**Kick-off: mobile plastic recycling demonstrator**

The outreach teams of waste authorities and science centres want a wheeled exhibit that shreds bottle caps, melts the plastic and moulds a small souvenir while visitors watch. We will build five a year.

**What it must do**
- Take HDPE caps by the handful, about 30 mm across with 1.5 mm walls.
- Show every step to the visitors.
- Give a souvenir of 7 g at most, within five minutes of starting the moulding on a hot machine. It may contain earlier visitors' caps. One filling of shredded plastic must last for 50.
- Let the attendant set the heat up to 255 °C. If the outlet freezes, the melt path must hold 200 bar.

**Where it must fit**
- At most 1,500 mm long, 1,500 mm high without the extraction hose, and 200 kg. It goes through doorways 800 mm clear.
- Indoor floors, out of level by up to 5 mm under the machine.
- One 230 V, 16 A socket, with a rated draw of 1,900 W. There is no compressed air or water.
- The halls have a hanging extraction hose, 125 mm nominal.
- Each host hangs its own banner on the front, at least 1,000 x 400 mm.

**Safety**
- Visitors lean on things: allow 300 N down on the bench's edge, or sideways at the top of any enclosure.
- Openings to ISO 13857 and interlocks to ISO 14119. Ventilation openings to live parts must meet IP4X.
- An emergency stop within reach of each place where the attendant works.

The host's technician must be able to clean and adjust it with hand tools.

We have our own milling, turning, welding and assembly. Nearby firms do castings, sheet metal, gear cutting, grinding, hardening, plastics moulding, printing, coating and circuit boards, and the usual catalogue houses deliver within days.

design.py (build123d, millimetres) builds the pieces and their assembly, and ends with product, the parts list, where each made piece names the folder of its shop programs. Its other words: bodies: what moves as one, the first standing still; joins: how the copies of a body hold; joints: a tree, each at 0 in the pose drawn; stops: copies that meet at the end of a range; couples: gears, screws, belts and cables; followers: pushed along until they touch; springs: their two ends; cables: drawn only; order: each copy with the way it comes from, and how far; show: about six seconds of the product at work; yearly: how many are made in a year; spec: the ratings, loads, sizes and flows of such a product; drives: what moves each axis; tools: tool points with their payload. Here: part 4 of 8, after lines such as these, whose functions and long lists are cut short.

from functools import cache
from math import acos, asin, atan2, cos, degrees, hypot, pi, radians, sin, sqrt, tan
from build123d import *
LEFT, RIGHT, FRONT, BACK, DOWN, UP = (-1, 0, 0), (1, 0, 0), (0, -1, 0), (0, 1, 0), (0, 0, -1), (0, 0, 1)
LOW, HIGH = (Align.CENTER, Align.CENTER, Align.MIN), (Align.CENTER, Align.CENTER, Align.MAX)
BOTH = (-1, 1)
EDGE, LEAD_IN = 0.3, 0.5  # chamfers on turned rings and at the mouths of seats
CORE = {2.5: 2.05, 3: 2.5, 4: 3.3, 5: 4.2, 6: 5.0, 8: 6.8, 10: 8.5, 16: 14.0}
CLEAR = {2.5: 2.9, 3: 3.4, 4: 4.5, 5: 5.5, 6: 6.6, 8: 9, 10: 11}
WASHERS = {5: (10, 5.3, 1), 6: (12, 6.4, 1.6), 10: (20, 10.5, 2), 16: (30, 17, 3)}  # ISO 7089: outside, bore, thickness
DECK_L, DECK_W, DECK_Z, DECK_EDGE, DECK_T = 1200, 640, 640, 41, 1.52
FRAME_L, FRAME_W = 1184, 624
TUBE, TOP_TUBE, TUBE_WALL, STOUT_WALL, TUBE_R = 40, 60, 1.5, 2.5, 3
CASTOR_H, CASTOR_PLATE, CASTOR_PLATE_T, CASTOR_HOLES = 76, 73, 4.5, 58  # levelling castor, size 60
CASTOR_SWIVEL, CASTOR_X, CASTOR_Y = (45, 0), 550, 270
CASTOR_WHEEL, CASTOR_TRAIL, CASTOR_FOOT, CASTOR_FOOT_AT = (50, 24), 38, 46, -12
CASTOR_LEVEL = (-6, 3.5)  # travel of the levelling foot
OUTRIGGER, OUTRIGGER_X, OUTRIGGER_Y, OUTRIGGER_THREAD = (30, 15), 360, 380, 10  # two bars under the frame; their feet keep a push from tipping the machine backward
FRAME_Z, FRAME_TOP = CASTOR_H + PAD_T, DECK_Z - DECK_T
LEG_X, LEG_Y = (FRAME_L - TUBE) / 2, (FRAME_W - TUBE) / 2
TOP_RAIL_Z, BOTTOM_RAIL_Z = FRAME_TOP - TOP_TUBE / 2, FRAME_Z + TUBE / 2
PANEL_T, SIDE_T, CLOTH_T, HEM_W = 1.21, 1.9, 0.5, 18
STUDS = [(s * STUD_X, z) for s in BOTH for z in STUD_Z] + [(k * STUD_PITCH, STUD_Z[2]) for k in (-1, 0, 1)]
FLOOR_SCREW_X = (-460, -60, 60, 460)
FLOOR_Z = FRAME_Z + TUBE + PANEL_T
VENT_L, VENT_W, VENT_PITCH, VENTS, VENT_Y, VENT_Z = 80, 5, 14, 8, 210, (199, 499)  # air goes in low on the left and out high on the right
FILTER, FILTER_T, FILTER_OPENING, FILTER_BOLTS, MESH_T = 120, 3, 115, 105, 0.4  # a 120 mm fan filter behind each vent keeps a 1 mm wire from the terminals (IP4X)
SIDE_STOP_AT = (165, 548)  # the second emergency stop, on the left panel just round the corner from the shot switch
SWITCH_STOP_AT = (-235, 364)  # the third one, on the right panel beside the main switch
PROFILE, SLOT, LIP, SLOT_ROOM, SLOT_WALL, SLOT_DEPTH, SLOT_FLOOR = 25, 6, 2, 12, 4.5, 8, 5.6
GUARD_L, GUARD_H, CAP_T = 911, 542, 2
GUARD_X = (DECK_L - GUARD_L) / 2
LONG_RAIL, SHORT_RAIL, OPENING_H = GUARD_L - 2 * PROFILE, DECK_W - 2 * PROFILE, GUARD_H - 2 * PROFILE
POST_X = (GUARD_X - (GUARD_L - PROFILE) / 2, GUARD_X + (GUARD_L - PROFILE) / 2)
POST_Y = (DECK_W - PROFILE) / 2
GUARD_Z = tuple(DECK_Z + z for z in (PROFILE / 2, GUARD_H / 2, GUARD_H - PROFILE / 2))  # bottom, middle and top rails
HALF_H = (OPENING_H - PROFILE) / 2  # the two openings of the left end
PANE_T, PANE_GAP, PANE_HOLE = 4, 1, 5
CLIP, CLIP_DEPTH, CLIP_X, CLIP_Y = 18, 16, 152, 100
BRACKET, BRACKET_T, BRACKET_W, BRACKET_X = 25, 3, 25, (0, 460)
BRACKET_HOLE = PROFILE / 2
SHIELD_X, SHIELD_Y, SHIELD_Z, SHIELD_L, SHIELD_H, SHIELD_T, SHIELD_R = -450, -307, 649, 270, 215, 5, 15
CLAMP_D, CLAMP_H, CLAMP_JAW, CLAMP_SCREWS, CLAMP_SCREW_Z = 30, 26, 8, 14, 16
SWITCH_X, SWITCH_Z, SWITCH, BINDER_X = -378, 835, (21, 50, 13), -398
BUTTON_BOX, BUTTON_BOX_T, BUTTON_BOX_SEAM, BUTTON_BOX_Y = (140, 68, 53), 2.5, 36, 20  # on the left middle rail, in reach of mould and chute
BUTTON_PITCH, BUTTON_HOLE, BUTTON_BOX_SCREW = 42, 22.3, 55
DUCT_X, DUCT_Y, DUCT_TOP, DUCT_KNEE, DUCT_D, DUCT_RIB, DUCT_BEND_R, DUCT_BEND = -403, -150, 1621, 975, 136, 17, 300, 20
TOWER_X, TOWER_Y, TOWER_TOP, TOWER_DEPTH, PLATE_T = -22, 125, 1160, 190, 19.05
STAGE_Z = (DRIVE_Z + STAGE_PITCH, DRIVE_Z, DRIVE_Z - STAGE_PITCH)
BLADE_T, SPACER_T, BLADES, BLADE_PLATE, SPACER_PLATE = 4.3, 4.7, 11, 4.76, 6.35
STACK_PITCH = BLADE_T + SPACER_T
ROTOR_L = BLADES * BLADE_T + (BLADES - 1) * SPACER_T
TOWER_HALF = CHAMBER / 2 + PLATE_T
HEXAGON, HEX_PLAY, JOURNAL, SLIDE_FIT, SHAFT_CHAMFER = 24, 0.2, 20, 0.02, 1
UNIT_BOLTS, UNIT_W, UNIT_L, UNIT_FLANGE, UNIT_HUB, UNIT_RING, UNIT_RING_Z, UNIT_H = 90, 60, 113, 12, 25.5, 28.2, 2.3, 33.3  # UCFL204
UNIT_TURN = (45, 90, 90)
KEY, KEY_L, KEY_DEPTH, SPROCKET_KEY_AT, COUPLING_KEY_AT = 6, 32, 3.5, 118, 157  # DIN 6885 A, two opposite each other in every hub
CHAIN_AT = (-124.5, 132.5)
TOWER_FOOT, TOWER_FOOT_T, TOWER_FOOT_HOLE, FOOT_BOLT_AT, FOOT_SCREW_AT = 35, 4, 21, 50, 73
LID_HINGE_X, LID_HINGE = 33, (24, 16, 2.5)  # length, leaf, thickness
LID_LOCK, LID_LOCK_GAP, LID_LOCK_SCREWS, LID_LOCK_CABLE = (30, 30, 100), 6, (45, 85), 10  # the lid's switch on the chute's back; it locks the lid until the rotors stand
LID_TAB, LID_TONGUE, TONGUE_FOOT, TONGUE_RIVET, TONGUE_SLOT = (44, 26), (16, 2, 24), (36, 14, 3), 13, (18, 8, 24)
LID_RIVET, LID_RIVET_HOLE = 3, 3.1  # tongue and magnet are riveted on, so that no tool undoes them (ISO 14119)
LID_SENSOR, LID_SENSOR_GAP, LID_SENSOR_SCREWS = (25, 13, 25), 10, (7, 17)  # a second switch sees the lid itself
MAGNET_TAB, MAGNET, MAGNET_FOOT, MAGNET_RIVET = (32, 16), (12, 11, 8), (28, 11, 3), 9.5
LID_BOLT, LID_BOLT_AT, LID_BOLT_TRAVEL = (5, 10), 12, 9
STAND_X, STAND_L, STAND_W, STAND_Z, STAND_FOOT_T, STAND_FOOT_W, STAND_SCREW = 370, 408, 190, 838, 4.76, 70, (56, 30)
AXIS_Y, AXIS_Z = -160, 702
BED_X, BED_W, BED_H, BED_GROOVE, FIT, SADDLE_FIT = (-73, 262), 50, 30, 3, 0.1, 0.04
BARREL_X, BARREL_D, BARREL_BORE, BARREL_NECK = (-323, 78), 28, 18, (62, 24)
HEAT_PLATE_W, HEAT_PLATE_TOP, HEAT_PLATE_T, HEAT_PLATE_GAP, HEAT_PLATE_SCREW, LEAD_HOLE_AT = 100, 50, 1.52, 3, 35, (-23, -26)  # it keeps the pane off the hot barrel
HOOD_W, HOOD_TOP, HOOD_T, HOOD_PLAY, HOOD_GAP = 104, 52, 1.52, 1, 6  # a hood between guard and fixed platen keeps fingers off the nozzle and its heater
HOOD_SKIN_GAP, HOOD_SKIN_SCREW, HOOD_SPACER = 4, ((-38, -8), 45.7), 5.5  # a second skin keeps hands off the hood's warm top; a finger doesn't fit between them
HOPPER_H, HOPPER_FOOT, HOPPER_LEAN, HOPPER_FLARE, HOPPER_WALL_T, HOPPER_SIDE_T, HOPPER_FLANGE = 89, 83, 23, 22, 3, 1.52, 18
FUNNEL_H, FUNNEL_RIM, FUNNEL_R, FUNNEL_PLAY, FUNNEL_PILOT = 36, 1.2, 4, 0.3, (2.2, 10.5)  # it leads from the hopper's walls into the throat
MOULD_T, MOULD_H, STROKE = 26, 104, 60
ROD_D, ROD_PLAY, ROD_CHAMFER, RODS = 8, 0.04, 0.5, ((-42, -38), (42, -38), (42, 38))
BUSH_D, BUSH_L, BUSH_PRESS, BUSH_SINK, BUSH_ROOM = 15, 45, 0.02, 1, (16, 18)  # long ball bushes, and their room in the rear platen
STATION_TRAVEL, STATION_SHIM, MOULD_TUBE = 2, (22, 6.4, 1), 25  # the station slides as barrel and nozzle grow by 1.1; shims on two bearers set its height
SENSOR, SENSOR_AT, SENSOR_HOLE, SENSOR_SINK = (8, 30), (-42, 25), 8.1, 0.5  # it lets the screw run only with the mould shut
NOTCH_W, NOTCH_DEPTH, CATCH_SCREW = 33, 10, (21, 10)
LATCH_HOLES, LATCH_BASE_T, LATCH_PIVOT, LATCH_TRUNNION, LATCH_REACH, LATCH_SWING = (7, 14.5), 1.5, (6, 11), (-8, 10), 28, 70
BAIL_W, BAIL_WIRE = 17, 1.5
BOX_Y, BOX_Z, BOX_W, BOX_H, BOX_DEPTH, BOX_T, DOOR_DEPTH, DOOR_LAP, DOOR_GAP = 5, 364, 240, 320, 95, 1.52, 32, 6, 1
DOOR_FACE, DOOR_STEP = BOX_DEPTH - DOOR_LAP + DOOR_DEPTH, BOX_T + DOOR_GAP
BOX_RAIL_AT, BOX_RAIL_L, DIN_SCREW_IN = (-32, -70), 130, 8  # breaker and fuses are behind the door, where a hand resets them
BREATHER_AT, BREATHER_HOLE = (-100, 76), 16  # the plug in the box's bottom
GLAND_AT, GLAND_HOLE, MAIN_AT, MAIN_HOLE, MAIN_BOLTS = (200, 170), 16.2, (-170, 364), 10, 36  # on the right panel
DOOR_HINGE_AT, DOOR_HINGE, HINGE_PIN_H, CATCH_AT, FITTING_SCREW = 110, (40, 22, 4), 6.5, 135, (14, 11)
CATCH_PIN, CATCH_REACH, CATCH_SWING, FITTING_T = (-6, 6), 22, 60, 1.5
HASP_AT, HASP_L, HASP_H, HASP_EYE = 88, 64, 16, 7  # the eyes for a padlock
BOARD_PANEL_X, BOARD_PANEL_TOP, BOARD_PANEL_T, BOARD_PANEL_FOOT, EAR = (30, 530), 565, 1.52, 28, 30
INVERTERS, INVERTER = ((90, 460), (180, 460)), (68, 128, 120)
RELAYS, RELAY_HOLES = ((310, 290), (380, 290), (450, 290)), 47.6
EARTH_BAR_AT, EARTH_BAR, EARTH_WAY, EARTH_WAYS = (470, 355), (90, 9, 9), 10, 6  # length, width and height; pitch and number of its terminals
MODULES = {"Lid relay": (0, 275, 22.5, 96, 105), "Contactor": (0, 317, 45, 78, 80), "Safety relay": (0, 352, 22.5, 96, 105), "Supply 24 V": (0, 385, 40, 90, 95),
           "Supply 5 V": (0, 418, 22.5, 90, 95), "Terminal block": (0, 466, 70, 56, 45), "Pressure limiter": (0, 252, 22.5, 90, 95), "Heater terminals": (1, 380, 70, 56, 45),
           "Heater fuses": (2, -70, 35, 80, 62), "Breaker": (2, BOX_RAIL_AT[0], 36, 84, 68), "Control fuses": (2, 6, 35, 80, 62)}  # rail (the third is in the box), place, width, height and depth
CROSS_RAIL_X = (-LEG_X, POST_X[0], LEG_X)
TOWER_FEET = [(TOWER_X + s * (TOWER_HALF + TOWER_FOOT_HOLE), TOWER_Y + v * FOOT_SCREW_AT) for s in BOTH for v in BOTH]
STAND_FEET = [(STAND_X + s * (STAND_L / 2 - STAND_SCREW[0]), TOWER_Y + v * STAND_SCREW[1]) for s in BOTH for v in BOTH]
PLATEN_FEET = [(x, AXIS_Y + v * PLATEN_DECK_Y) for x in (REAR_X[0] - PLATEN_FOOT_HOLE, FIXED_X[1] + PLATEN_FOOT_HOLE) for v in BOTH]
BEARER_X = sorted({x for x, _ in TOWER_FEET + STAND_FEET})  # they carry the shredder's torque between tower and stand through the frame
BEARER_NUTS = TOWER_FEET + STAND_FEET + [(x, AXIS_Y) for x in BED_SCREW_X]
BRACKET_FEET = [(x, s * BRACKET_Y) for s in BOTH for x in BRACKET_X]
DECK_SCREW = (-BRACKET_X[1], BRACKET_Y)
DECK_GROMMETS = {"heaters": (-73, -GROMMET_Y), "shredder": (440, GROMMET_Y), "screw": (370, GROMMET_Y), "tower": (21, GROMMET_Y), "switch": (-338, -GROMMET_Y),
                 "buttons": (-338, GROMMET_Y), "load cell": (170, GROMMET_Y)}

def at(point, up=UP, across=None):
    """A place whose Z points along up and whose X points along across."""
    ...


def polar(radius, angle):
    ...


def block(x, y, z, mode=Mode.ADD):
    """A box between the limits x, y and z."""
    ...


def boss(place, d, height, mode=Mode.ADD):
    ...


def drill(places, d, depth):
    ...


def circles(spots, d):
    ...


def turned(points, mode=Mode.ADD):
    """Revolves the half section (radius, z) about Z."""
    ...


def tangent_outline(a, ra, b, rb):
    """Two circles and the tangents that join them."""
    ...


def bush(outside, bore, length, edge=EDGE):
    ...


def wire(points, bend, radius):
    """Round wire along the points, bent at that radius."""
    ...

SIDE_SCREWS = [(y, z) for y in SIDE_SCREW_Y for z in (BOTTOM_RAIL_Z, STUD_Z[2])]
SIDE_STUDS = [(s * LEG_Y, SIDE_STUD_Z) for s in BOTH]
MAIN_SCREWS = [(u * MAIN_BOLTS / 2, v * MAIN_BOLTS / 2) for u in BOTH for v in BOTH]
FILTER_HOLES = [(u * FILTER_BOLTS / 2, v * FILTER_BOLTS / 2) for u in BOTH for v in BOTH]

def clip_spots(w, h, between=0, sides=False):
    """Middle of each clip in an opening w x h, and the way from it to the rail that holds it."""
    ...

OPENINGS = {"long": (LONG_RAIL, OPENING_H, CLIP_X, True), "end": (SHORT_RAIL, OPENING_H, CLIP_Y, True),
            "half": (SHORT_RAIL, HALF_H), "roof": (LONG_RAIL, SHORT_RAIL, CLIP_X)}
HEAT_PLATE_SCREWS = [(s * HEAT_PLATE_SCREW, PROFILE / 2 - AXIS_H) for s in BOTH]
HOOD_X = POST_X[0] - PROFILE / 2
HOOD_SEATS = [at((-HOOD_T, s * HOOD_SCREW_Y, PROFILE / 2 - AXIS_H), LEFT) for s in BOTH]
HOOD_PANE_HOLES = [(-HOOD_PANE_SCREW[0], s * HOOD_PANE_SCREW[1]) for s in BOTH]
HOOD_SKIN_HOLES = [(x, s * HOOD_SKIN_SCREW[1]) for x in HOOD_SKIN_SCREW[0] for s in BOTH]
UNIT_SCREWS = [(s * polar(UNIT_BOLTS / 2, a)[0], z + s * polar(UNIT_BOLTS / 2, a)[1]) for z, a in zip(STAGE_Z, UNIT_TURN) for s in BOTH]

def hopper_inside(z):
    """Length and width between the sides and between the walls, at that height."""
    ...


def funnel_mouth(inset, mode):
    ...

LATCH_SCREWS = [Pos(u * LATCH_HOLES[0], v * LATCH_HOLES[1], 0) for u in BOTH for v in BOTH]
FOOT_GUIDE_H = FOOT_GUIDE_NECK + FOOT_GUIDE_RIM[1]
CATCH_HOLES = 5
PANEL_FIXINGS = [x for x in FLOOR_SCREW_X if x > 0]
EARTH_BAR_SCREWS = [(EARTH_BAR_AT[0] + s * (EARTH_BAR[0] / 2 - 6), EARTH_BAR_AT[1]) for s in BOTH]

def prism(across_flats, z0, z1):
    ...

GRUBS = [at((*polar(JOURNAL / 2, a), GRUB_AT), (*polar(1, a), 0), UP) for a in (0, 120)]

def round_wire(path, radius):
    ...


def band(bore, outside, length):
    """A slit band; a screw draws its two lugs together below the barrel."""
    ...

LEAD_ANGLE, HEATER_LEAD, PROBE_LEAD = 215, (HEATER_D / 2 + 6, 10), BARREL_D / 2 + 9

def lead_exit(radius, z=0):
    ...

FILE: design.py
def make_thermocouple():
    with BuildPart() as probe:
        band(BARREL_D - SLIDE_FIT, BARREL_D + 1.5, 6)
        boss(lead_exit(BARREL_D / 2 + 0.2), 4, PROBE_LEAD - BARREL_D / 2 - 0.2)
    return probe.part


def make_guide_bush():
    return bush(BUSH_D, ROD_D, BUSH_L)


def make_mould_sensor():
    with BuildPart() as sensor:
        Cylinder(SENSOR[0] / 2, SENSOR[1], align=LOW)
        chamfer(sensor.edges().filter_by(GeomType.CIRCLE), EDGE)
    return sensor.part


EAR_T, LEVER_T, LATCH_PIN, TRUNNION, GRIP = 4, 1.5, 3, 6, (-16, -53)
LEVER_Y = EAR_T / 2 + 0.1


def side_view(offset=0):
    """The plane in which a latch is drawn: X along it, Y up from its seat."""
    return Plane.XZ.offset(offset)


def make_latch_base():
    with BuildPart() as base:
        with BuildSketch():
            RectangleRounded(2 * LATCH_HOLES[0] + 9, 2 * LATCH_HOLES[1] + 9, 3)
            circles(LATCH_SCREWS, CLEAR[4])
        extrude(amount=LATCH_BASE_T)
        with BuildSketch(side_view()):
            with Locations(LATCH_PIVOT):
                Circle(4)
                Rectangle(8, LATCH_PIVOT[1], align=(Align.CENTER, Align.MAX))
        extrude(amount=EAR_T / 2, both=True)
        with Locations(at((LATCH_PIVOT[0], 0, LATCH_PIVOT[1]), BACK)):
            Cylinder(LATCH_PIN / 2, EAR_T + 2 * LEVER_T + 2)
    return base.part


def make_latch_lever():
    with BuildPart() as lever:
        (x, z), (heel, low) = LATCH_PIVOT, LATCH_TRUNNION
        nose = x + (z - LATCH_BASE_T - 2) / sin(radians(LATCH_SWING))  # it meets the base when the lever is open
        with BuildSketch(side_view()):
            add(tangent_outline(LATCH_TRUNNION, 5, LATCH_PIVOT, 4))
            add(tangent_outline(LATCH_PIVOT, 4, (nose, z), 2))
            with Locations((heel, LATCH_BASE_T)):
                Rectangle(4, low - LATCH_BASE_T, align=(Align.CENTER, Align.MIN))  # the stop past dead centre
            with Locations((heel, z)):
                Rectangle(heel - GRIP[0], 5, align=(Align.MAX, Align.CENTER))
            circles([LATCH_PIVOT], LATCH_PIN + 0.1)
            circles([LATCH_TRUNNION], TRUNNION + 0.1)
        extrude(amount=LEVER_Y + LEVER_T, both=True)
        block((heel + 4, nose + 3), (-LEVER_Y, LEVER_Y), (0, 2 * z), Mode.SUBTRACT)
    return lever.part


def make_latch_grip():
    with BuildPart() as grip:
        with BuildSketch(Plane.XY.offset(LATCH_PIVOT[1])) as outline:
            Polygon((GRIP[0], -4.5), (GRIP[0], 4.5), (GRIP[1], 10), (GRIP[1], -10), align=None)
            fillet(outline.vertices().group_by(Axis.X)[0], 5)
        extrude(amount=3.5, both=True)
        fillet(grip.edges().filter_by(Axis.Z, reverse=True).filter_by_position(Axis.X, GRIP[1], GRIP[0] - 1), 2)
    return grip.part


def make_latch_bail():
    with BuildPart() as bail:
        (x, z), y = LATCH_TRUNNION, BAIL_W / 2
        wire([(x - 7, -y, z), (LATCH_REACH, -y, z), (LATCH_REACH, y, z), (x - 7, y, z)], 3, BAIL_WIRE)
        with Locations(at((x, 0, z), BACK)):
            Cylinder(TRUNNION / 2, BAIL_W + 4)
        for s in BOTH:
            boss(at((x - 2.5, s * y, z), LEFT), 4.4, 3)  # adjusting nuts
    return bail.part


def make_latch_catch():
    with BuildPart() as catch:  # it stands on the floor of its notch; x = 0 is the mould's parting face
        with BuildSketch():
            with Locations((CATCH_SCREW[0] - 3, 0)):
                RectangleRounded(18, NOTCH_W - 2, 2)
            circles([(CATCH_SCREW[0], s * CATCH_SCREW[1]) for s in BOTH], CLEAR[4])
        extrude(amount=LATCH_BASE_T)
        face, z = LATCH_REACH - MOULD_T / 2 - BAIL_WIRE, NOTCH_DEPTH + LATCH_TRUNNION[1]
        with BuildSketch(side_view()):
            Polygon((face - 9, 0), (face + 5, 0), (face, z - 6), (face, z + 1.7), (face + 1, z + 1.7), (face, z + 4), (face - 3, z + 4), align=None)
        extrude(amount=3.5, both=True)
    return catch.part


def make_flakes():
    with BuildPart() as heap:  # the charge in the hopper
        level = HOPPER_H - 12
        low, full = ((length - 3, width - 1) for length, width in map(hopper_inside, (FUNNEL_H, level)))
        for z, (length, width) in ((FUNNEL_H, low), (level, full), (level + 8, (0.7 * full[0], 0.5 * full[1]))):
            with BuildSketch(Plane.XY.offset(z)) as level_:
                Rectangle(length, width)
                chamfer(level_.vertices(), 20)
        loft(ruled=True)
        funnel_mouth(FUNNEL_PLAY, Mode.ADD)
    return heap.part


# ======================================================================== Castors and fittings
CASTOR_TOP, SWIVEL_D, SWIVEL_Z, ADJUSTER_Z, CASTOR_SPINDLE = CASTOR_H - CASTOR_PLATE_T, 58, 55, (42, 50), 12
FOOT_ROOM = ADJUSTER_Z[0] - 2


def make_castor_plate():
    with BuildPart() as plate:
        with BuildSketch(Plane.XY.offset(CASTOR_TOP)):
            RectangleRounded(CASTOR_PLATE, CASTOR_PLATE, 7)
            with GridLocations(CASTOR_HOLES, CASTOR_HOLES, 2, 2):
                Circle(CLEAR[6] / 2, mode=Mode.SUBTRACT)
        extrude(amount=CASTOR_PLATE_T)
        boss(Pos(0, 0, SWIVEL_Z + 4), 30, CASTOR_TOP - SWIVEL_Z - 4)  # king pin
    return plate.part


def make_castor_body():
    with BuildPart() as body:  # the levelling foot is toward -Y, the wheel toward +Y
        (wheel, width), foot = CASTOR_WHEEL, Pos(0, CASTOR_FOOT_AT, 0)
        with BuildPart(foot):
            with Locations((0, 0, 6)):
                Cylinder(35, 20, align=LOW)
            with Locations((0, 0, 26)):
                Cone(35, 29, SWIVEL_Z - 26, align=LOW)
        fillet(body.edges().group_by(Axis.Z)[0], 3)
        boss(Pos(0, 0, SWIVEL_Z), SWIVEL_D, CASTOR_TOP - SWIVEL_Z - 0.05)
        with BuildSketch(Plane.YZ):
            add(tangent_outline((CASTOR_TRAIL, wheel / 2), 14, (12, SWIVEL_Z - 20), 19))
        extrude(amount=width / 2 + 6, both=True)
        with Locations(at((0, CASTOR_TRAIL, wheel / 2), RIGHT)):
            Cylinder(wheel / 2 + 2, width + 1, mode=Mode.SUBTRACT)
            Cylinder(4, width + 18)  # axle
        boss(foot, CASTOR_FOOT + 1, FOOT_ROOM, Mode.SUBTRACT)
        boss(foot * Pos(0, 0, ADJUSTER_Z[0]), CASTOR_FOOT + 1, ADJUSTER_Z[1] - ADJUSTER_Z[0], Mode.SUBTRACT)
        boss(foot, CASTOR_SPINDLE, SWIVEL_Z + CASTOR_LEVEL[1], Mode.SUBTRACT)
        with BuildSketch(Plane.XZ.offset(8 - CASTOR_FOOT_AT)):
            with Locations((0, 40)):
                RectangleRounded(46, 21, 4)  # window for the thumb wheel
        extrude(amount=30, mode=Mode.SUBTRACT)
        drill([(0, 0, CASTOR_TOP)], 30.1, CASTOR_TOP - SWIVEL_Z - 3.95)
    return body.part


def make_castor_wheel():
    with BuildPart() as wheel:
        Cylinder(CASTOR_WHEEL[0] / 2, CASTOR_WHEEL[1])
        fillet(wheel.edges().filter_by(GeomType.CIRCLE), 3)
        Hole(4.05)
    return wheel.part


def make_castor_adjuster():
    with BuildPart() as adjuster:
        with BuildSketch(Plane.XY.offset(ADJUSTER_Z[0])):
            Circle(CASTOR_FOOT / 2)
            with PolarLocations(CASTOR_FOOT / 2 + 1, 10):
                Circle(4, mode=Mode.SUBTRACT)
            Circle(CASTOR_SPINDLE / 2, mode=Mode.SUBTRACT)
        extrude(amount=ADJUSTER_Z[1] - ADJUSTER_Z[0])
    return adjuster.part


def make_castor_foot():
    with BuildPart() as foot:
        r, top = CASTOR_FOOT / 2, FOOT_ROOM - CASTOR_LEVEL[1]
        turned([(0, 0), (r - 2, 0), (r, 2), (r, 30), (r - 4, top), (CASTOR_SPINDLE / 2, top), (CASTOR_SPINDLE / 2, SWIVEL_Z), (0, SWIVEL_Z)])
    return foot.part


def make_vent_filter():
    with BuildPart() as screen:
        with BuildSketch():
            RectangleRounded(FILTER, FILTER, 6)
            circles(FILTER_HOLES, CLEAR[4])
        extrude(amount=FILTER_T)
        drill([(0, 0, FILTER_T)], FILTER_OPENING, FILTER_T - MESH_T)
    return screen.part


def make_post_cap():
    with BuildPart() as cap:
        with BuildSketch():
            RectangleRounded(PROFILE, PROFILE, 1.5)
        extrude(amount=CAP_T)
        Cylinder(CORE[5] / 2 + 0.04, 6, align=HIGH)  # the pin is ribbed
    return cap.part


def make_pane_clip():
    with BuildPart() as clip:  # its T-foot, toward +X, grips the lips of the slot
        Box(CLIP, CLIP, CLIP_DEPTH)
        block((CLIP / 2, CLIP / 2 + LIP), (-2.9, 2.9), (-2.9, 2.9))
        block((CLIP / 2 + LIP, CLIP / 2 + SLOT_WALL), (-2.9, 2.9), (-5.5, 5.5))
        Hole(4 / 2)  # M4
    return clip.part


CLAMP_SEAT, CLAMP_BASE, CLAMP_SINK = SHIELD_Z - DECK_Z, 4, 4.2
CLAMP_HOLES = [(s * CLAMP_SCREWS / 2, CLAMP_SCREW_Z) for s in BOTH]


def clamp_disc(y, z):
    with BuildSketch(Plane.XZ) as disc:
        with Locations((0, CLAMP_H - CLAMP_D / 2)):
            Circle(CLAMP_D / 2)
    extrude(disc.sketch, CLAMP_D, both=True)
    block((-CLAMP_D, CLAMP_D), y, z, Mode.INTERSECT)


def make_glass_clamp():
    with BuildPart() as clamp:
        half = SHIELD_T / 2 + CLAMP_JAW
        clamp_disc((-half, half), (0, CLAMP_H))
        block((-CLAMP_D, CLAMP_D), (-half, SHIELD_T / 2), (CLAMP_SEAT, CLAMP_H), Mode.SUBTRACT)
        drill([(0, 0, CLAMP_H)], 8.5, CLAMP_H - CLAMP_BASE)
        drill([(0, 0, CLAMP_H)], CLEAR[4], CLAMP_H)
        drill([at((x, half, z), BACK) for x, z in CLAMP_HOLES], 4, CLAMP_JAW)  # M4
    return clamp.part


def make_glass_clamp_jaw():
    with BuildPart() as jaw:
        face = -SHIELD_T / 2 - CLAMP_JAW
        clamp_disc((face, -SHIELD_T / 2), (CLAMP_SEAT + 0.1, CLAMP_H))
        holes = [at((x, face, z), FRONT) for x, z in CLAMP_HOLES]
        drill(holes, CLEAR[4], CLAMP_JAW)
        drill(holes, 7.4, CLAMP_SINK)
    return jaw.part


ROCKER, ROCKER_SWING = (9, 16), 14


def make_cord_switch():
    with BuildPart() as shell:
        w, length, t = SWITCH
        with BuildSketch():
            with BuildLine():
                for s in BOTH:
                    ThreePointArc((s * (w / 2 - 2), -length / 2), (s * w / 2, 0), (s * (w / 2 - 2), length / 2))
                    Line((2 - w / 2, s * length / 2), (w / 2 - 2, s * length / 2))
            make_face()
        extrude(amount=t)
        fillet(shell.edges(), 3)
        with Locations((0, 0, t)):
            Box(ROCKER[0] + 0.6, ROCKER[1] + 2, 5.5, align=HIGH, mode=Mode.SUBTRACT)
    return shell.part


def make_cord_rocker():
    with BuildPart() as rocker:
        with BuildSketch(Plane.YZ):
            half, t = ROCKER[1] / 2, SWITCH[2]
            Polygon((-half, t - 3), (half, t - 3), (half, t + 2.5), (0, t + 0.8), (-half, t + 0.5), align=None)
        extrude(amount=ROCKER[0] / 2, both=True)
    return rocker.part


BINDER_W, BINDER_H, BINDER_GRIP = 19, 16, 15


def make_binder_clip():
    with BuildPart() as clip:  # z = 0 is the top edge of the shield
        with BuildSketch(Plane.YZ):
            for grow, mode in ((0.4, Mode.ADD), (0, Mode.SUBTRACT)):
                half = [(SHIELD_T / 2 + grow, -BINDER_GRIP), (SHIELD_T / 2 + grow, 2 - BINDER_GRIP), (4.5 + grow, BINDER_H - BINDER_GRIP + grow)]
                Polygon(*half, *((-y, z) for y, z in reversed(half)), align=None, mode=mode)
        extrude(amount=BINDER_W / 2, both=True)
    return clip.part


def make_binder_handle():
    with BuildPart() as handle:
        with BuildLine() as path:
            half = [(5, 0), (3, 20), (6.5, 25), (5.5, 32)]
            FilletPolyline(*half, *((-x, y) for x, y in reversed(half)), radius=3)
        round_wire(path.wire(), 0.5)
    return handle.part


DUCT_FOLDS, DUCT_FOLD, TIED_FOLD, TIE_BAND = 24, 4, 15, 1.2


def duct_fold(k):
    c, s = polar(1, DUCT_BEND * k / DUCT_FOLDS)
    return Plane((DUCT_BEND_R * (1 - c), 0, -DUCT_BEND_R * s), (c, 0, s), (-s, 0, c))

def make_duct():
    """A flexible hose with a wire rib at every pitch; it goes on up to the hall's extractor, and its end is bunched and drawn toward the guard."""
    with BuildPart() as duct:
        r, ribs = DUCT_D / 2, round((DUCT_TOP - DUCT_KNEE) / DUCT_RIB)
        wall = [(r - 5 * (k % 2), k * DUCT_RIB / 2) for k in range(2 * ribs + 1)]
        turned([*wall, *((x - 1.5, z) for x, z in reversed(wall))])
        for inset, mode in ((0, Mode.ADD), (1.5, Mode.SUBTRACT)):
            for k in range(DUCT_FOLDS + 1):
                with BuildSketch(duct_fold(k)):
                    Circle(r - DUCT_FOLD * (k % 2) - inset)
            loft(ruled=True, mode=mode)
    return duct.part


def make_duct_tie():
    with BuildPart() as tie:  # it lies in a fold of the duct, and its anchor in the slot of the guard's middle rail
        neck, face, z = DUCT_D / 2 - DUCT_FOLD + 0.8, POST_X[0] - PROFILE / 2 - DUCT_X, GUARD_Z[1] - DUCT_KNEE
        with BuildSketch(duct_fold(TIED_FOLD)):
            Circle(neck + TIE_BAND)
            Circle(neck, mode=Mode.SUBTRACT)
        extrude(amount=TIE_BAND / 2, both=True)
        start = duct_fold(TIED_FOLD).from_local_coords((neck + 0.3, 0, 0))
        with BuildSketch(Plane.XZ):
            Polygon((start.X, start.Z - 0.5), (start.X + 6, start.Z), (face - 3, z - 2), (face, z - 2), (face, z + 2), (start.X + 6, start.Z + 1.8), (start.X, start.Z + 0.5), align=None)
        extrude(amount=2.4, both=True)
        for x, half in (((face - 2, face), 6), ((face, face + LIP), 2.9), ((face + LIP, face + SLOT_WALL), 5.5)):
            block(x, (-2.9, 2.9), (z - half, z + half))
    return tie.part


def hinge_leaf(length, reach, floor, top, pin, knuckle, moving):
    """One leaf of a hinge whose pin lies along Y at that height; the moving leaf is toward +X and has the middle knuckle."""
    way, third = (1 if moving else -1), length / 6
    block((way * (knuckle + 0.2), way * reach), (-length / 2, length / 2), (floor, top))
    for y in [(-third + 0.1, third - 0.1)] if moving else [(-length / 2, -third), (third, length / 2)]:
        block((0, way * (knuckle + 1)), y, (pin - knuckle, top))
        boss(at((0, y[0], pin), BACK), 2 * knuckle, y[1] - y[0])
    with Locations(at((0, 0, pin), BACK)):
        Cylinder(0.4 * knuckle + 0.03 * moving, length, mode=Mode.SUBTRACT if moving else Mode.ADD)


def make_lid_hinge(moving):
    with BuildPart() as leaf:
        length, reach, t = LID_HINGE
        hinge_leaf(length, reach, 0, t, t, t - 0.1, moving)
    return leaf.part


def make_door_hinge(moving):
    with BuildPart() as leaf:
        (length, reach, t), way = DOOR_HINGE, (1 if moving else -1)
        hinge_leaf(length, reach, DOOR_STEP * moving, t, HINGE_PIN_H, 4, moving)
        block((way * (reach - 3), way * reach), (-length / 2, length / 2), (t, HINGE_PIN_H))  # these ribs meet when the door is wide open
        drill([(way * FITTING_SCREW[0], s * FITTING_SCREW[1], t) for s in BOTH], 3.2, t)
    return leaf.part


CATCH_W = 18


def make_catch_base():
    with BuildPart() as base:
        x, z = CATCH_PIN
        block((-FITTING_SCREW[0] - 5, x + 3), (-CATCH_W / 2, CATCH_W / 2), (0, FITTING_T))
        block((x - 3, x + 3), (-CATCH_W / 2, CATCH_W / 2), (0, z + 3))
        block((x - 3, x + 3), (FITTING_T - CATCH_W / 2, CATCH_W / 2 - FITTING_T), (FITTING_T, z + 3), Mode.SUBTRACT)
        with Locations(at((x, 0, z), BACK)):
            Cylinder(1, CATCH_W)
        drill([(-FITTING_SCREW[0], s * CATCH_HOLES, FITTING_T) for s in BOTH], 3.2, FITTING_T)
    return base.part


KEEPER_TOP = CATCH_PIN[1] + 1


def make_catch_hook():
    with BuildPart() as hook:
        x, z = CATCH_PIN
        tail = x - (z - FITTING_T - 0.75) / sin(radians(CATCH_SWING))  # it meets the base when the catch is open
        with BuildSketch(side_view()):
            add(tangent_outline((tail, z), 0.75, CATCH_PIN, 2.5))
            Polygon((x, KEEPER_TOP), (CATCH_REACH, KEEPER_TOP), (CATCH_REACH, z - 2), (CATCH_REACH + FITTING_T, z - 2), (CATCH_REACH + FITTING_T, KEEPER_TOP + FITTING_T), (x, KEEPER_TOP + FITTING_T), align=None)
            circles([CATCH_PIN], 2.1)
        extrude(amount=CATCH_W / 2 - FITTING_T - 0.1, both=True)
    return hook.part


def make_keeper():
    with BuildPart() as keeper:
        lip = CATCH_REACH - 0.05
        block((FITTING_SCREW[0] - 5, lip), (-CATCH_W / 2, CATCH_W / 2), (DOOR_STEP, DOOR_STEP + FITTING_T))
        block((lip - FITTING_T, lip), (-CATCH_W / 2, CATCH_W / 2), (DOOR_STEP, KEEPER_TOP))
        drill([(FITTING_SCREW[0], s * CATCH_HOLES, KEEPER_TOP) for s in BOTH], 3.2, KEEPER_TOP)
    return keeper.part


def make_hasp(on_door):
    with BuildPart() as hasp:  # a padlock goes through the eyes of the two halves
        way, floor, half = (1 if on_door else -1), DOOR_STEP * on_door, CATCH_W / 2
        near, far = way * EDGE, way * (EDGE + FITTING_T)
        block((near, way * (FITTING_SCREW[0] + 5)), (-half, half), (floor, floor + FITTING_T))
        block((near, far), (-half, half), (floor, HASP_H))
        if on_door:
            block((near, far), (half - HASP_L, half), (floor, HASP_H / 2))
        drill([at((far, 0, HASP_H - HASP_EYE + 1), (way, 0, 0))], HASP_EYE, FITTING_T)
        drill([(way * FITTING_SCREW[0], s * CATCH_HOLES, floor + FITTING_T) for s in BOTH], 3.2, FITTING_T)
    return hasp.part


def make_box_breather():
    with BuildPart() as plug:
        r = BREATHER_HOLE / 2
        turned([(0, -BOX_T - 2), (r, -BOX_T - 2), (r + 0.6, -BOX_T), (r, -BOX_T), (r, 0), (r + 2, 0), (r + 2, 9), (r - 1, 12), (0, 12)])
    return plug.part


# ======================================================================== Electrics; each stands on z = 0 with Y up
DIN = (35, 27, 7.5, 1)  # EN 60715: over the flanges, over the web, height, thickness


def make_din_rail(rail_l):
    with BuildPart() as rail:
        wide, web, high, t = DIN
        length = (-rail_l / 2, rail_l / 2)
        block(length, (-web / 2, web / 2), (0, high))
        block(length, (-wide / 2, wide / 2), (high - t, high))
        block(length, (t - web / 2, web / 2 - t), (t, high), Mode.SUBTRACT)
        drill([(s * (rail_l / 2 - DIN_SCREW_IN), 0, t) for s in BOTH], CLEAR[4], t)
    return rail.part


def terminal_places(width):
    count = max(2, int(width // 11))
    return [(k - (count - 1) / 2) * width / count for k in range(count)]


def make_module(name):
    with BuildPart() as module:
        (w, h, depth), (wide, _, high, t) = MODULES[name][2:], DIN
        x = (-w / 2, w / 2)
        block(x, (-h / 2, h / 2), (high - 3, depth - 14))
        block(x, (-min(22.5, h / 4), min(22.5, h / 4)), (high, depth))
        block(x, (-wide / 2, wide / 2), (high - t, high), Mode.SUBTRACT)  # it snaps over the rail's flanges
        block(x, (0.6 - wide / 2, wide / 2 - 0.6), (0, high), Mode.SUBTRACT)
        drill([(u, s * (h / 2 - 6), depth - 14) for u in terminal_places(w) for s in BOTH], 5, 3)  # terminal screws
    return module.part


EARTH_BAR_FOOT, EARTH_WAYS_AT = 3, [(k - (EARTH_WAYS - 1) / 2) * EARTH_WAY for k in range(EARTH_WAYS)]


def make_earth_bar():
    with BuildPart() as bar:
        length, width, high = EARTH_BAR
        Box(length, width, EARTH_BAR_FOOT, align=LOW)
        Box(EARTH_WAYS * EARTH_WAY, width, high, align=LOW)
        drill([(x - EARTH_BAR_AT[0], 0, high) for x, _ in EARTH_BAR_SCREWS], CLEAR[4], high)
        drill([(x, 0, high) for x in EARTH_WAYS_AT], 5, 2)  # terminal screws
    return bar.part


INVERTER_EAR = 3


def make_inverter():
    with BuildPart() as inverter:
        w, h, depth = INVERTER
        Box(w, h, depth, align=LOW)
        fillet(inverter.edges().filter_by(Axis.Z), 3)
        Box(20, h + 28, INVERTER_EAR, align=LOW)
        drill([(0, s * (h / 2 + 7), INVERTER_EAR) for s in BOTH], CLEAR[4], INVERTER_EAR)
        with Locations((0, h / 4, depth)):
            Box(w - 20, 22, 1, align=HIGH, mode=Mode.SUBTRACT)  # display
        boss(Pos(0, -h / 8, depth), 16, 8)
        with Locations(*((s * w / 2, 0, z) for s in BOTH for z in range(12, 60, 8))):
            Box(12, h - 16, 4, mode=Mode.SUBTRACT)  # heat sink
    return inverter.part


RELAY = (45, 60, 23, 3)  # width, length, height, base


def make_relay():
    with BuildPart() as relay:
        w, length, high, base = RELAY
        Box(w, length, high, align=LOW)
        for s in BOTH:
            block((-5, 5), (s * (RELAY_HOLES / 2 - 5), s * length), (base, high), Mode.SUBTRACT)
        drill([(0, s * RELAY_HOLES / 2, base) for s in BOTH], CLEAR[4], base)
        drill([(u * 13, v * RELAY_HOLES / 2, high) for u in BOTH for v in BOTH], 8, 4)  # terminal screws
    return relay.part


CONTROLLER = (48, 11, 44.4, 84)  # front and its height, body and its depth


def make_controller():
    with BuildPart() as controller:
        front, high, body, depth = CONTROLLER
        Box(front, front, high, align=LOW)
        chamfer(controller.edges().group_by(Axis.Z)[-1], 1.5)
        with Locations((0, 6, high)):
            Box(41, 30, 1.2, mode=Mode.SUBTRACT)  # display
        with Locations((0, -17, high)):
            with GridLocations(10, 0, 4, 1):
                Box(8, 5, 1.2)  # keys
        Box(body, body, depth, align=HIGH)
    return controller.part


def make_controller_clamp():
    with BuildPart() as clamp:
        Box(CONTROLLER[2] + 3.4, CONTROLLER[2] + 3.4, 10, align=HIGH)
        Box(CONTROLLER[2], CONTROLLER[2], 10, align=HIGH, mode=Mode.SUBTRACT)
    return clamp.part


BUTTON_THREAD, BUTTON_BARREL, BUTTON_COLLAR, BUTTON_STEM, BUTTON_DEPTH, BUTTON_TRAVEL = 22, 13, (29.5, 11), 18, 47, 5


def make_button_body():
    with BuildPart() as body:
        (collar, high), r = BUTTON_COLLAR, BUTTON_THREAD / 2
        turned([(0, -BUTTON_BARREL), (r, -BUTTON_BARREL), (r, 0), (collar / 2, 0), (collar / 2, high - 1), (collar / 2 - 1, high), (0, high)])
        drill([(0, 0, high)], BUTTON_STEM + 0.3, BUTTON_TRAVEL + 1)
    return body.part


def make_button_contacts(blocks=2):
    with BuildPart() as contacts:  # they clip onto the barrel's end
        half = BUTTON_COLLAR[0] / 2
        block((-half, half), (-half, half), (-BUTTON_BARREL - 6, -BUTTON_BARREL))
        block((-5 * blocks, 5 * blocks), (-19, 19), (-BUTTON_DEPTH, -BUTTON_BARREL - 6))
        drill([at((5 * u, 14 * v, -BUTTON_DEPTH), DOWN) for u in range(1 - blocks, blocks, 2) for v in BOTH], 6.5, 3)  # terminal screws
    return contacts.part


def make_button_nut():
    return bush(29, BUTTON_THREAD, 6, 0)


def make_button_head(d, height):
    with BuildPart() as head:
        with Locations((0, 0, BUTTON_COLLAR[1] - 1)):
            Cylinder(BUTTON_STEM / 2, height / 2, align=LOW)
            boss(Pos(0, 0, height / 2), d, height / 2)
        fillet(head.edges().group_by(Axis.Z)[-1], height / 4)
    return head.part


SELECTOR_SWING = 45


def make_selector_handle():
    with BuildPart() as handle:
        with Locations((0, 0, BUTTON_COLLAR[1] - 1)):
            Cylinder(BUTTON_STEM / 2, 3, align=LOW)
            with Locations((0, 0, 3)):
                Box(7, 28, 13, align=LOW)
        fillet(handle.edges().group_by(Axis.Z)[-1], 2)
    return handle.part


BUTTON_SPOTS = [(k * BUTTON_PITCH, 0) for k in (-1, 0, 1)]  # emergency stop, reset button and the shredder's switch
BUTTON_GLAND = at((-BUTTON_PITCH / 2, -BUTTON_BOX[1] / 2, BUTTON_BOX_SEAM / 2), FRONT)


def button_shell(outside, inside):
    (length, width, _), t = BUTTON_BOX, BUTTON_BOX_T
    for inset, (low, high), mode in ((0, outside, Mode.ADD), (t, inside, Mode.SUBTRACT)):
        with BuildSketch(Plane.XY.offset(low)) as outline:
            RectangleRounded(length - 2 * inset, width - 2 * inset, 6 - inset)
        extrude(outline.sketch, high - low, mode=mode)


def make_button_box():
    with BuildPart() as box:
        button_shell((0, BUTTON_BOX_SEAM), (BUTTON_BOX_T, BUTTON_BOX_SEAM))
        drill([(s * BUTTON_BOX_SCREW, 0, BUTTON_BOX_T) for s in BOTH], CLEAR[4], BUTTON_BOX_T)
        drill([BUTTON_GLAND], GLAND_HOLE, BUTTON_BOX_T)
    return box.part


def make_button_box_cover():
    with BuildPart() as cover:  # four captive screws hold it
        top = BUTTON_BOX[2]
        button_shell((BUTTON_BOX_SEAM, top), (BUTTON_BOX_SEAM, top - BUTTON_BOX_T))
        fillet(cover.edges().group_by(Axis.Z)[-1], 2)
        drill([(u, v, top) for u, v in BUTTON_SPOTS], BUTTON_HOLE, BUTTON_BOX_T)
    return cover.part


MAIN_PLATE, MAIN_SINK, MAIN_BODY, MAIN_SWING = (48, 5), 2.5, (43, 29.6), 60  # rotary cam switch


def make_switch_plate():
    with BuildPart() as plate:
        side, t = MAIN_PLATE
        with BuildSketch():
            RectangleRounded(side, side, 3)
            circles([(0, 0)], MAIN_HOLE - 2)
            circles(MAIN_SCREWS, CLEAR[4])
        extrude(amount=t)
        drill([(u, v, t) for u, v in MAIN_SCREWS], 8.2, MAIN_SINK)
    return plate.part


def make_switch_body():
    with BuildPart() as body:  # it lies behind the panel
        side, depth = MAIN_BODY
        with BuildSketch(Plane.XY.offset(-SIDE_T)):
            RectangleRounded(side, side, 4)
        extrude(amount=-depth)
        drill([(0, 0, -SIDE_T)], MAIN_HOLE - 4, 6)
        drill([(u, v, -SIDE_T) for u, v in MAIN_SCREWS], 4, 12)  # M4
    return body.part


def make_switch_knob():
    with BuildPart() as knob:
        with Locations((0, 0, MAIN_PLATE[1])):
            Cylinder(14.5, 3.3, align=LOW)
            Box(8, 34, 20, align=LOW)
            Cylinder(MAIN_HOLE / 2 - 2.1, MAIN_PLATE[1] + SIDE_T + 5, align=HIGH)
        fillet(knob.edges().group_by(Axis.Z)[-1], 2)
    return knob.part


GLAND_H = 25


def make_gland():
    with BuildPart() as gland:
        turned([(0, -8), (8, -8), (8, 5.5), (10.6, 7), (10.6, 19), (7.6, GLAND_H), (0, GLAND_H)])
        prism(19, 0, 3.5)
        Hole(4.5)
    return gland.part


def make_gland_nut():
    with BuildPart() as nut:
        prism(22, 0, 5)
        Hole(16 / 2)
    return nut.part


PLUG_D, PLUG_L = 37, 62


def make_plug():
    with BuildPart() as plug:  # CEE 7/7; the cord enters at z = 0
        turned([(0, 0), (6, 0), (7, 18), (PLUG_D / 2, 42), (PLUG_D / 2, PLUG_L), (0, PLUG_L)])
        for s in BOTH:
            boss(Pos(s * 9.5, 0, PLUG_L), 4.8, 19)
    return plug.part


LID_BOLT_SEAT = at((0, -LID_BOLT[1] / 2, -LID_BOLT_AT), BACK)
LID_LOCK_THREADS = [at((0, -LID_LOCK[1] / 2, -down), FRONT) for down in LID_LOCK_SCREWS]


def make_lid_switch():
    with BuildPart() as case:  # z = 0 is its top, and its face on the chute is toward -Y
        Box(*LID_LOCK, align=HIGH)
        fillet(case.edges().filter_by(Axis.Z), 2)
        Box(*TONGUE_SLOT, align=HIGH, mode=Mode.SUBTRACT)
        boss(LID_BOLT_SEAT, LID_BOLT[0] + FIT, LID_BOLT[1] + LID_BOLT_TRAVEL, Mode.SUBTRACT)
        drill(LID_LOCK_THREADS, 4, 12)  # M4
    return case.part


def make_lid_switch_bolt():
    with BuildPart() as bolt:  # a spring shoots it through the tongue, and a solenoid draws it back
        Cylinder(LID_BOLT[0] / 2, LID_BOLT[1], align=LOW)
    return bolt.part


def make_lid_tongue():
    with BuildPart() as tongue:  # z = 0 is the lid's underside
        Box(*TONGUE_FOOT, align=HIGH)
        Box(*LID_TONGUE, align=HIGH)
        chamfer(tongue.edges().filter_by(Axis.Y).group_by(Axis.Z)[0], 3)
        drill([Pos(0, 0, -LID_LOCK_GAP) * LID_BOLT_SEAT * Pos(0, 0, LID_BOLT[1])], LID_BOLT[0] + 1, LID_BOLT[1])
        drill([(s * TONGUE_RIVET, 0, 0) for s in BOTH], LID_RIVET_HOLE, TONGUE_FOOT[2])
    return tongue.part


LID_SENSOR_THREADS = [at((0, -LID_SENSOR[1] / 2, -down), FRONT) for down in LID_SENSOR_SCREWS]


def make_lid_sensor():
    with BuildPart() as case:  # z = 0 is its sensing face, and its face on the chute is toward -Y
        Box(*LID_SENSOR, align=HIGH)
        fillet(case.edges().filter_by(Axis.Y), 2)
        drill(LID_SENSOR_THREADS, 3, 8)  # M3
    return case.part


def make_lid_magnet():
    with BuildPart() as magnet:  # z = 0 is the lid's underside
        Box(*MAGNET_FOOT, align=HIGH)
        Box(*MAGNET, align=HIGH)
        drill([(s * MAGNET_RIVET, 0, 0) for s in BOTH], LID_RIVET_HOLE, MAGNET_FOOT[2])
    return magnet.part


# ======================================================================== Places
def swing(point, angle):
    """A turn about the Y axis through a point (x, z)."""
    return Pos(point[0], 0, point[1]) * Rot(0, angle, 0) * Pos(-point[0], 0, -point[1])


def lifted(places, height):
    return [place * Pos(0, 0, height) for place in places]


def beneath(places, depth):
    """Nuts on the far side of what a screw clamps."""
    return [place * at((0, 0, -depth), DOWN) for place in places]


def on_deck(spots, height=0):
    return [Pos(x, y, DECK_Z + height) for x, y in spots]


# ---- Cabinet
CORNERS = [(u, v) for v in BOTH for u in BOTH]
LEGS = [at((u * LEG_X, v * LEG_Y, FRAME_Z), UP, (u, 0, 0)) for u, v in CORNERS]
TOP_RAILS = [at((0, v * LEG_Y, TOP_RAIL_Z), (-v, 0, 0), (0, -v, 0)) for v in BOTH]
BOTTOM_RAILS = [at((0, v * LEG_Y, BOTTOM_RAIL_Z), RIGHT, BACK) for v in BOTH]
TOP_CROSS_RAILS = [at((x, 0, TOP_RAIL_Z), BACK, LEFT) for x in CROSS_RAIL_X]
BOTTOM_CROSS_RAILS = [at((u * LEG_X, 0, BOTTOM_RAIL_Z), BACK, LEFT) for u in BOTH]
BEARERS = [at((x, 0, FRAME_TOP - TUBE / 2), BACK, LEFT) for x in BEARER_X]
MOULD_BEARERS = [at((0, y, FRAME_TOP - MOULD_TUBE / 2), RIGHT) for _, y in PLATEN_FEET[:2]]
CASTORS = [Pos(u * CASTOR_X, v * CASTOR_Y, 0) for u, v in CORNERS]
OUTRIGGERS = [Pos(s * OUTRIGGER_X, 0, FRAME_Z) for s in BOTH]
OUTRIGGER_FEET = [Pos(s * OUTRIGGER_X, OUTRIGGER_Y, 0) for s in BOTH]
SWIVELS = [castor * Rot(0, 0, CASTOR_SWIVEL[u > 0]) for castor, (u, _) in zip(CASTORS, CORNERS)]
WHEELS = [swivel * at((0, CASTOR_TRAIL, CASTOR_WHEEL[0] / 2), RIGHT) for swivel in SWIVELS]
LEVELLERS = [swivel * Pos(0, CASTOR_FOOT_AT, 0) for swivel in SWIVELS]
CASTOR_BOLTS = [castor * at((u * CASTOR_HOLES / 2, v * CASTOR_HOLES / 2, CASTOR_TOP), DOWN) for u, v in CORNERS for castor in CASTORS]
LONG_PANELS = [at((0, v * FRAME_W / 2, 0), (0, v, 0), (-v, 0, 0)) for v in BOTH]
SIDE_PANELS = [at((u * FRAME_L / 2, 0, 0), (u, 0, 0), (0, u, 0)) for u in BOTH]
BANNER_SCREWS = [LONG_PANELS[0] * Pos(x, z, PANEL_T + 2 * CLOTH_T) for x, z in STUDS]
PANEL_SCREWS = [LONG_PANELS[1] * Pos(x, z, PANEL_T) for x, z in STUDS] + [side * Pos(y, z, SIDE_T) for side in SIDE_PANELS for y, z in SIDE_SCREWS]
LEG_SCREWS = [side * Pos(y, z, SIDE_T) for side in SIDE_PANELS for y, z in SIDE_STUDS]
FILTERS = [side * at((s * VENT_Y, z, 0), DOWN) for side, z in zip(SIDE_PANELS, VENT_Z) for s in BOTH]
FILTER_NUTS = [screen * Pos(u, v, FILTER_T) for screen in FILTERS for u, v in FILTER_HOLES]
FILTER_SCREWS = beneath(FILTER_NUTS, FILTER_T + SIDE_T)
SIDE_STOP = SIDE_PANELS[0] * Pos(*SIDE_STOP_AT, SIDE_T)
SWITCH_STOP = SIDE_PANELS[1] * Pos(*SWITCH_STOP_AT, SIDE_T)
FLOOR_SCREWS = [Pos(x, v * LEG_Y, FLOOR_Z + BOARD_PANEL_T * (v > 0 and x in PANEL_FIXINGS)) for v in BOTH for x in FLOOR_SCREW_X]
RIVET_NUTS = on_deck(BEARER_NUTS + PLATEN_FEET, -DECK_T)
GROMMETS = on_deck(DECK_GROMMETS.values(), -DECK_T)
WIDE_TIE, *DECK_TIES = [at((x, y, FRAME_TOP - TUBE / 2), UP, (0, y, 0)) for x, y in DECK_GROMMETS.values()]  # one on the top rail below each grommet
CLAMP = Pos(SHIELD_X, SHIELD_Y, DECK_Z)
DECK_SCREWS = on_deck(BRACKET_FEET, BRACKET_T) + on_deck([DECK_SCREW]) + lifted([CLAMP], CLAMP_BASE)
FOOT_GUIDES = on_deck(PLATEN_FEET, STATION_SHIM[2])
STAND_WASHERS, PLATEN_WASHERS = on_deck(STAND_FEET, STAND_FOOT_T), lifted(FOOT_GUIDES, FOOT_GUIDE_H)
STAND_SCREWS, TOWER_SCREWS, STATION_SCREWS = lifted(STAND_WASHERS, WASHERS[6][2]), on_deck(TOWER_FEET, TOWER_FOOT_T), lifted(PLATEN_WASHERS, WASHERS[6][2])
M6_WASHERS, BASE_SCREWS = STAND_WASHERS + PLATEN_WASHERS, STAND_SCREWS + TOWER_SCREWS

# ---- Guard
POSTS = [Pos(POST_X[u > 0], v * POST_Y, DECK_Z) * Rot(0, 0, 90 * (u > 0)) for u, v in CORNERS]
LONG_RAILS = [at((GUARD_X, v * POST_Y, z), RIGHT) for z in GUARD_Z[::2] for v in BOTH]
SHORT_RAILS = [at((x, 0, z), BACK) for z in GUARD_Z[::2] for x in POST_X] + [at((POST_X[0], 0, GUARD_Z[1]), BACK)]
RAIL_SCREWS = [rail * at((0, 0, s * (length / 2 + LIP)), (0, 0, s)) for rails, length in ((LONG_RAILS, LONG_RAIL), (SHORT_RAILS, SHORT_RAIL)) for rail in rails for s in BOTH]
BRACKETS = [at((x, v * SHORT_RAIL / 2, DECK_Z), (-v, 0, 0), (0, -v, 0)) for v in BOTH for x in BRACKET_X]
BRACKET_SCREWS = [bracket * at((BRACKET_T, BRACKET_HOLE, 0), RIGHT, UP) for bracket in BRACKETS]
WINDOWS = [("long", at((GUARD_X, v * POST_Y, GUARD_Z[1]), (0, v, 0), (-v, 0, 0))) for v in BOTH] + [("end", at((POST_X[1], 0, GUARD_Z[1]), RIGHT, BACK))] \
    + [("half", at((POST_X[0], 0, GUARD_Z[1] + s * (HALF_H + PROFILE) / 2), LEFT, FRONT)) for s in BOTH] + [("roof", Pos(GUARD_X, 0, GUARD_Z[2]))]
PANES = lifted([place for _, place in WINDOWS], CLIP_DEPTH / 2)
CLIPS = [place * at((x, y, 0), UP, way) for kind, place in WINDOWS for x, y, way in clip_spots(*OPENINGS[kind])]
PANE_SCREWS = lifted(CLIPS, CLIP_DEPTH / 2 + PANE_T)
HEAT_PLATE = at((POST_X[0] - PROFILE / 2 - HEAT_PLATE_T, AXIS_Y, AXIS_Z), RIGHT)
PLATE_SCREWS = [HEAT_PLATE * at((u, v, 0), DOWN) for u, v in HEAT_PLATE_SCREWS]
BUTTON_STATION = at((POST_X[0] - PROFILE / 2, BUTTON_BOX_Y, GUARD_Z[1]), LEFT, FRONT)
BUTTON_BOX_SCREWS = [BUTTON_STATION * Pos(s * BUTTON_BOX_SCREW, 0, BUTTON_BOX_T) for s in BOTH]
STOP, RESET, SELECTOR = (BUTTON_STATION * Pos(u, v, BUTTON_BOX[2]) for u, v in BUTTON_SPOTS)
PLATE_NUTS, BUTTON_BOX_NUTS = lifted(PLATE_SCREWS, -HEAT_PLATE_T - LIP), lifted(BUTTON_BOX_SCREWS, -BUTTON_BOX_T - LIP)
HOOD = Pos(HOOD_X, AXIS_Y, AXIS_Z)
HOOD_PANE = HOOD * at((0, -HOOD_W / 2, 0), FRONT)
HOOD_SCREWS, HOOD_PANE_SCREWS = [HOOD * seat for seat in HOOD_SEATS], [HOOD_PANE * Pos(x, z, PANE_T) for x, z in HOOD_PANE_HOLES]
HOOD_NUTS = lifted(HOOD_SCREWS, -HOOD_T - LIP)
HOOD_SPACERS = [HOOD * Pos(x, y, HOOD_TOP) for x, y in HOOD_SKIN_HOLES]
HOOD_SKIN_SCREWS = lifted(HOOD_SPACERS, HOOD_SKIN_GAP + HOOD_T)
HAMMER_NUTS = lifted(BRACKET_SCREWS, -BRACKET_T - LIP) + PLATE_NUTS + BUTTON_BOX_NUTS + HOOD_NUTS
LEAD_GROMMET = HEAT_PLATE * Pos(*LEAD_HOLE_AT, 0)
SHIELD = at((SHIELD_X, SHIELD_Y + SHIELD_T / 2, SHIELD_Z), FRONT)

CLAMP_SCREWS_AT = [CLAMP * at((x, CLAMP_SINK - SHIELD_T / 2 - CLAMP_JAW, z), FRONT) for x, z in CLAMP_HOLES]
CORD_SWITCH = at((SWITCH_X, SHIELD_Y - SHIELD_T / 2, SWITCH_Z), FRONT)
DUCT = Pos(DUCT_X, DUCT_Y, DUCT_KNEE)
BINDER = Pos(BINDER_X, SHIELD_Y, SHIELD_Z + SHIELD_H)
HANDLE_LEAN = degrees(atan2(4.5 - SHIELD_T / 2, BINDER_H - 2))
BINDER_HANDLES = [BINDER * Rot(0, 0, turn) * Pos(0, -SHIELD_T / 2 - 0.9, 2 - BINDER_GRIP) * Rot(90 + HANDLE_LEAN, 0, 0) for turn in (0, 180)]

# ---- Shredder
TOWER = at((TOWER_X, TOWER_Y, 0), RIGHT, BACK)
STAGES = [TOWER * Pos(0, z, 0) for z in STAGE_Z]
SHAFTS = [STAGES[0], STAGES[1] * Rot(0, 0, 180), STAGES[2] * Rot(180, 0, 0)]
BLADE_Z = [(k - (BLADES - 1) / 2) * STACK_PITCH for k in range(BLADES)]
SPACER_Z = [z + STACK_PITCH / 2 for z in BLADE_Z[:-1]]
CUTTERS = [stage * Pos(0, 0, z) * Rot(0, 0, 60 * k) for stage in STAGES for k, z in enumerate(BLADE_Z)]  # each one flat further on: a spiral
SHORT_KNIVES = [stage * Pos(0, 0, z) for stage in STAGES for z in BLADE_Z]
SPACERS = [stage * Pos(0, 0, z) for stage in STAGES for z in SPACER_Z]


def both_sides(spots, half=TOWER_HALF, across=RIGHT):
    """On the left plate, then on the right."""
    return [TOWER * at((x, y, s * half), (0, 0, s), across) for s in BOTH for x, y in spots]


SLEEVES = both_sides([(0, z) for z in STAGE_Z], ROTOR_L / 2)
UNITS = [stage * Rot(0, 0, turn) * at((0, 0, s * TOWER_HALF), (0, 0, s)) for s in BOTH for stage, turn in zip(STAGES, UNIT_TURN)]
GRUB_SCREWS = [unit * grub * Pos(0, 0, 6 - SLIDE_FIT / 2) for unit in UNITS for grub in GRUBS]
UNIT_SCREWS_AT = both_sides(UNIT_SCREWS, TOWER_HALF + UNIT_FLANGE)
SPROCKETS = [SHAFTS[0] * at((0, 0, CHAIN_AT[1]), DOWN), SHAFTS[1] * at((0, 0, CHAIN_AT[1]), DOWN), SHAFTS[1] * Pos(0, 0, CHAIN_AT[0]), SHAFTS[2] * at((0, 0, -CHAIN_AT[0]), DOWN)]
KEYED = ((0, SPROCKET_KEY_AT), (1, SPROCKET_KEY_AT), (1, -SPROCKET_KEY_AT), (2, SPROCKET_KEY_AT), (1, COUPLING_KEY_AT))  # shaft and place of each hub
KEYS_AT = [SHAFTS[k] * Rot(0, 0, turn) * at((JOURNAL / 2 - KEY_DEPTH, 0, z), RIGHT, UP) for turn in (0, 180) for k, z in KEYED]
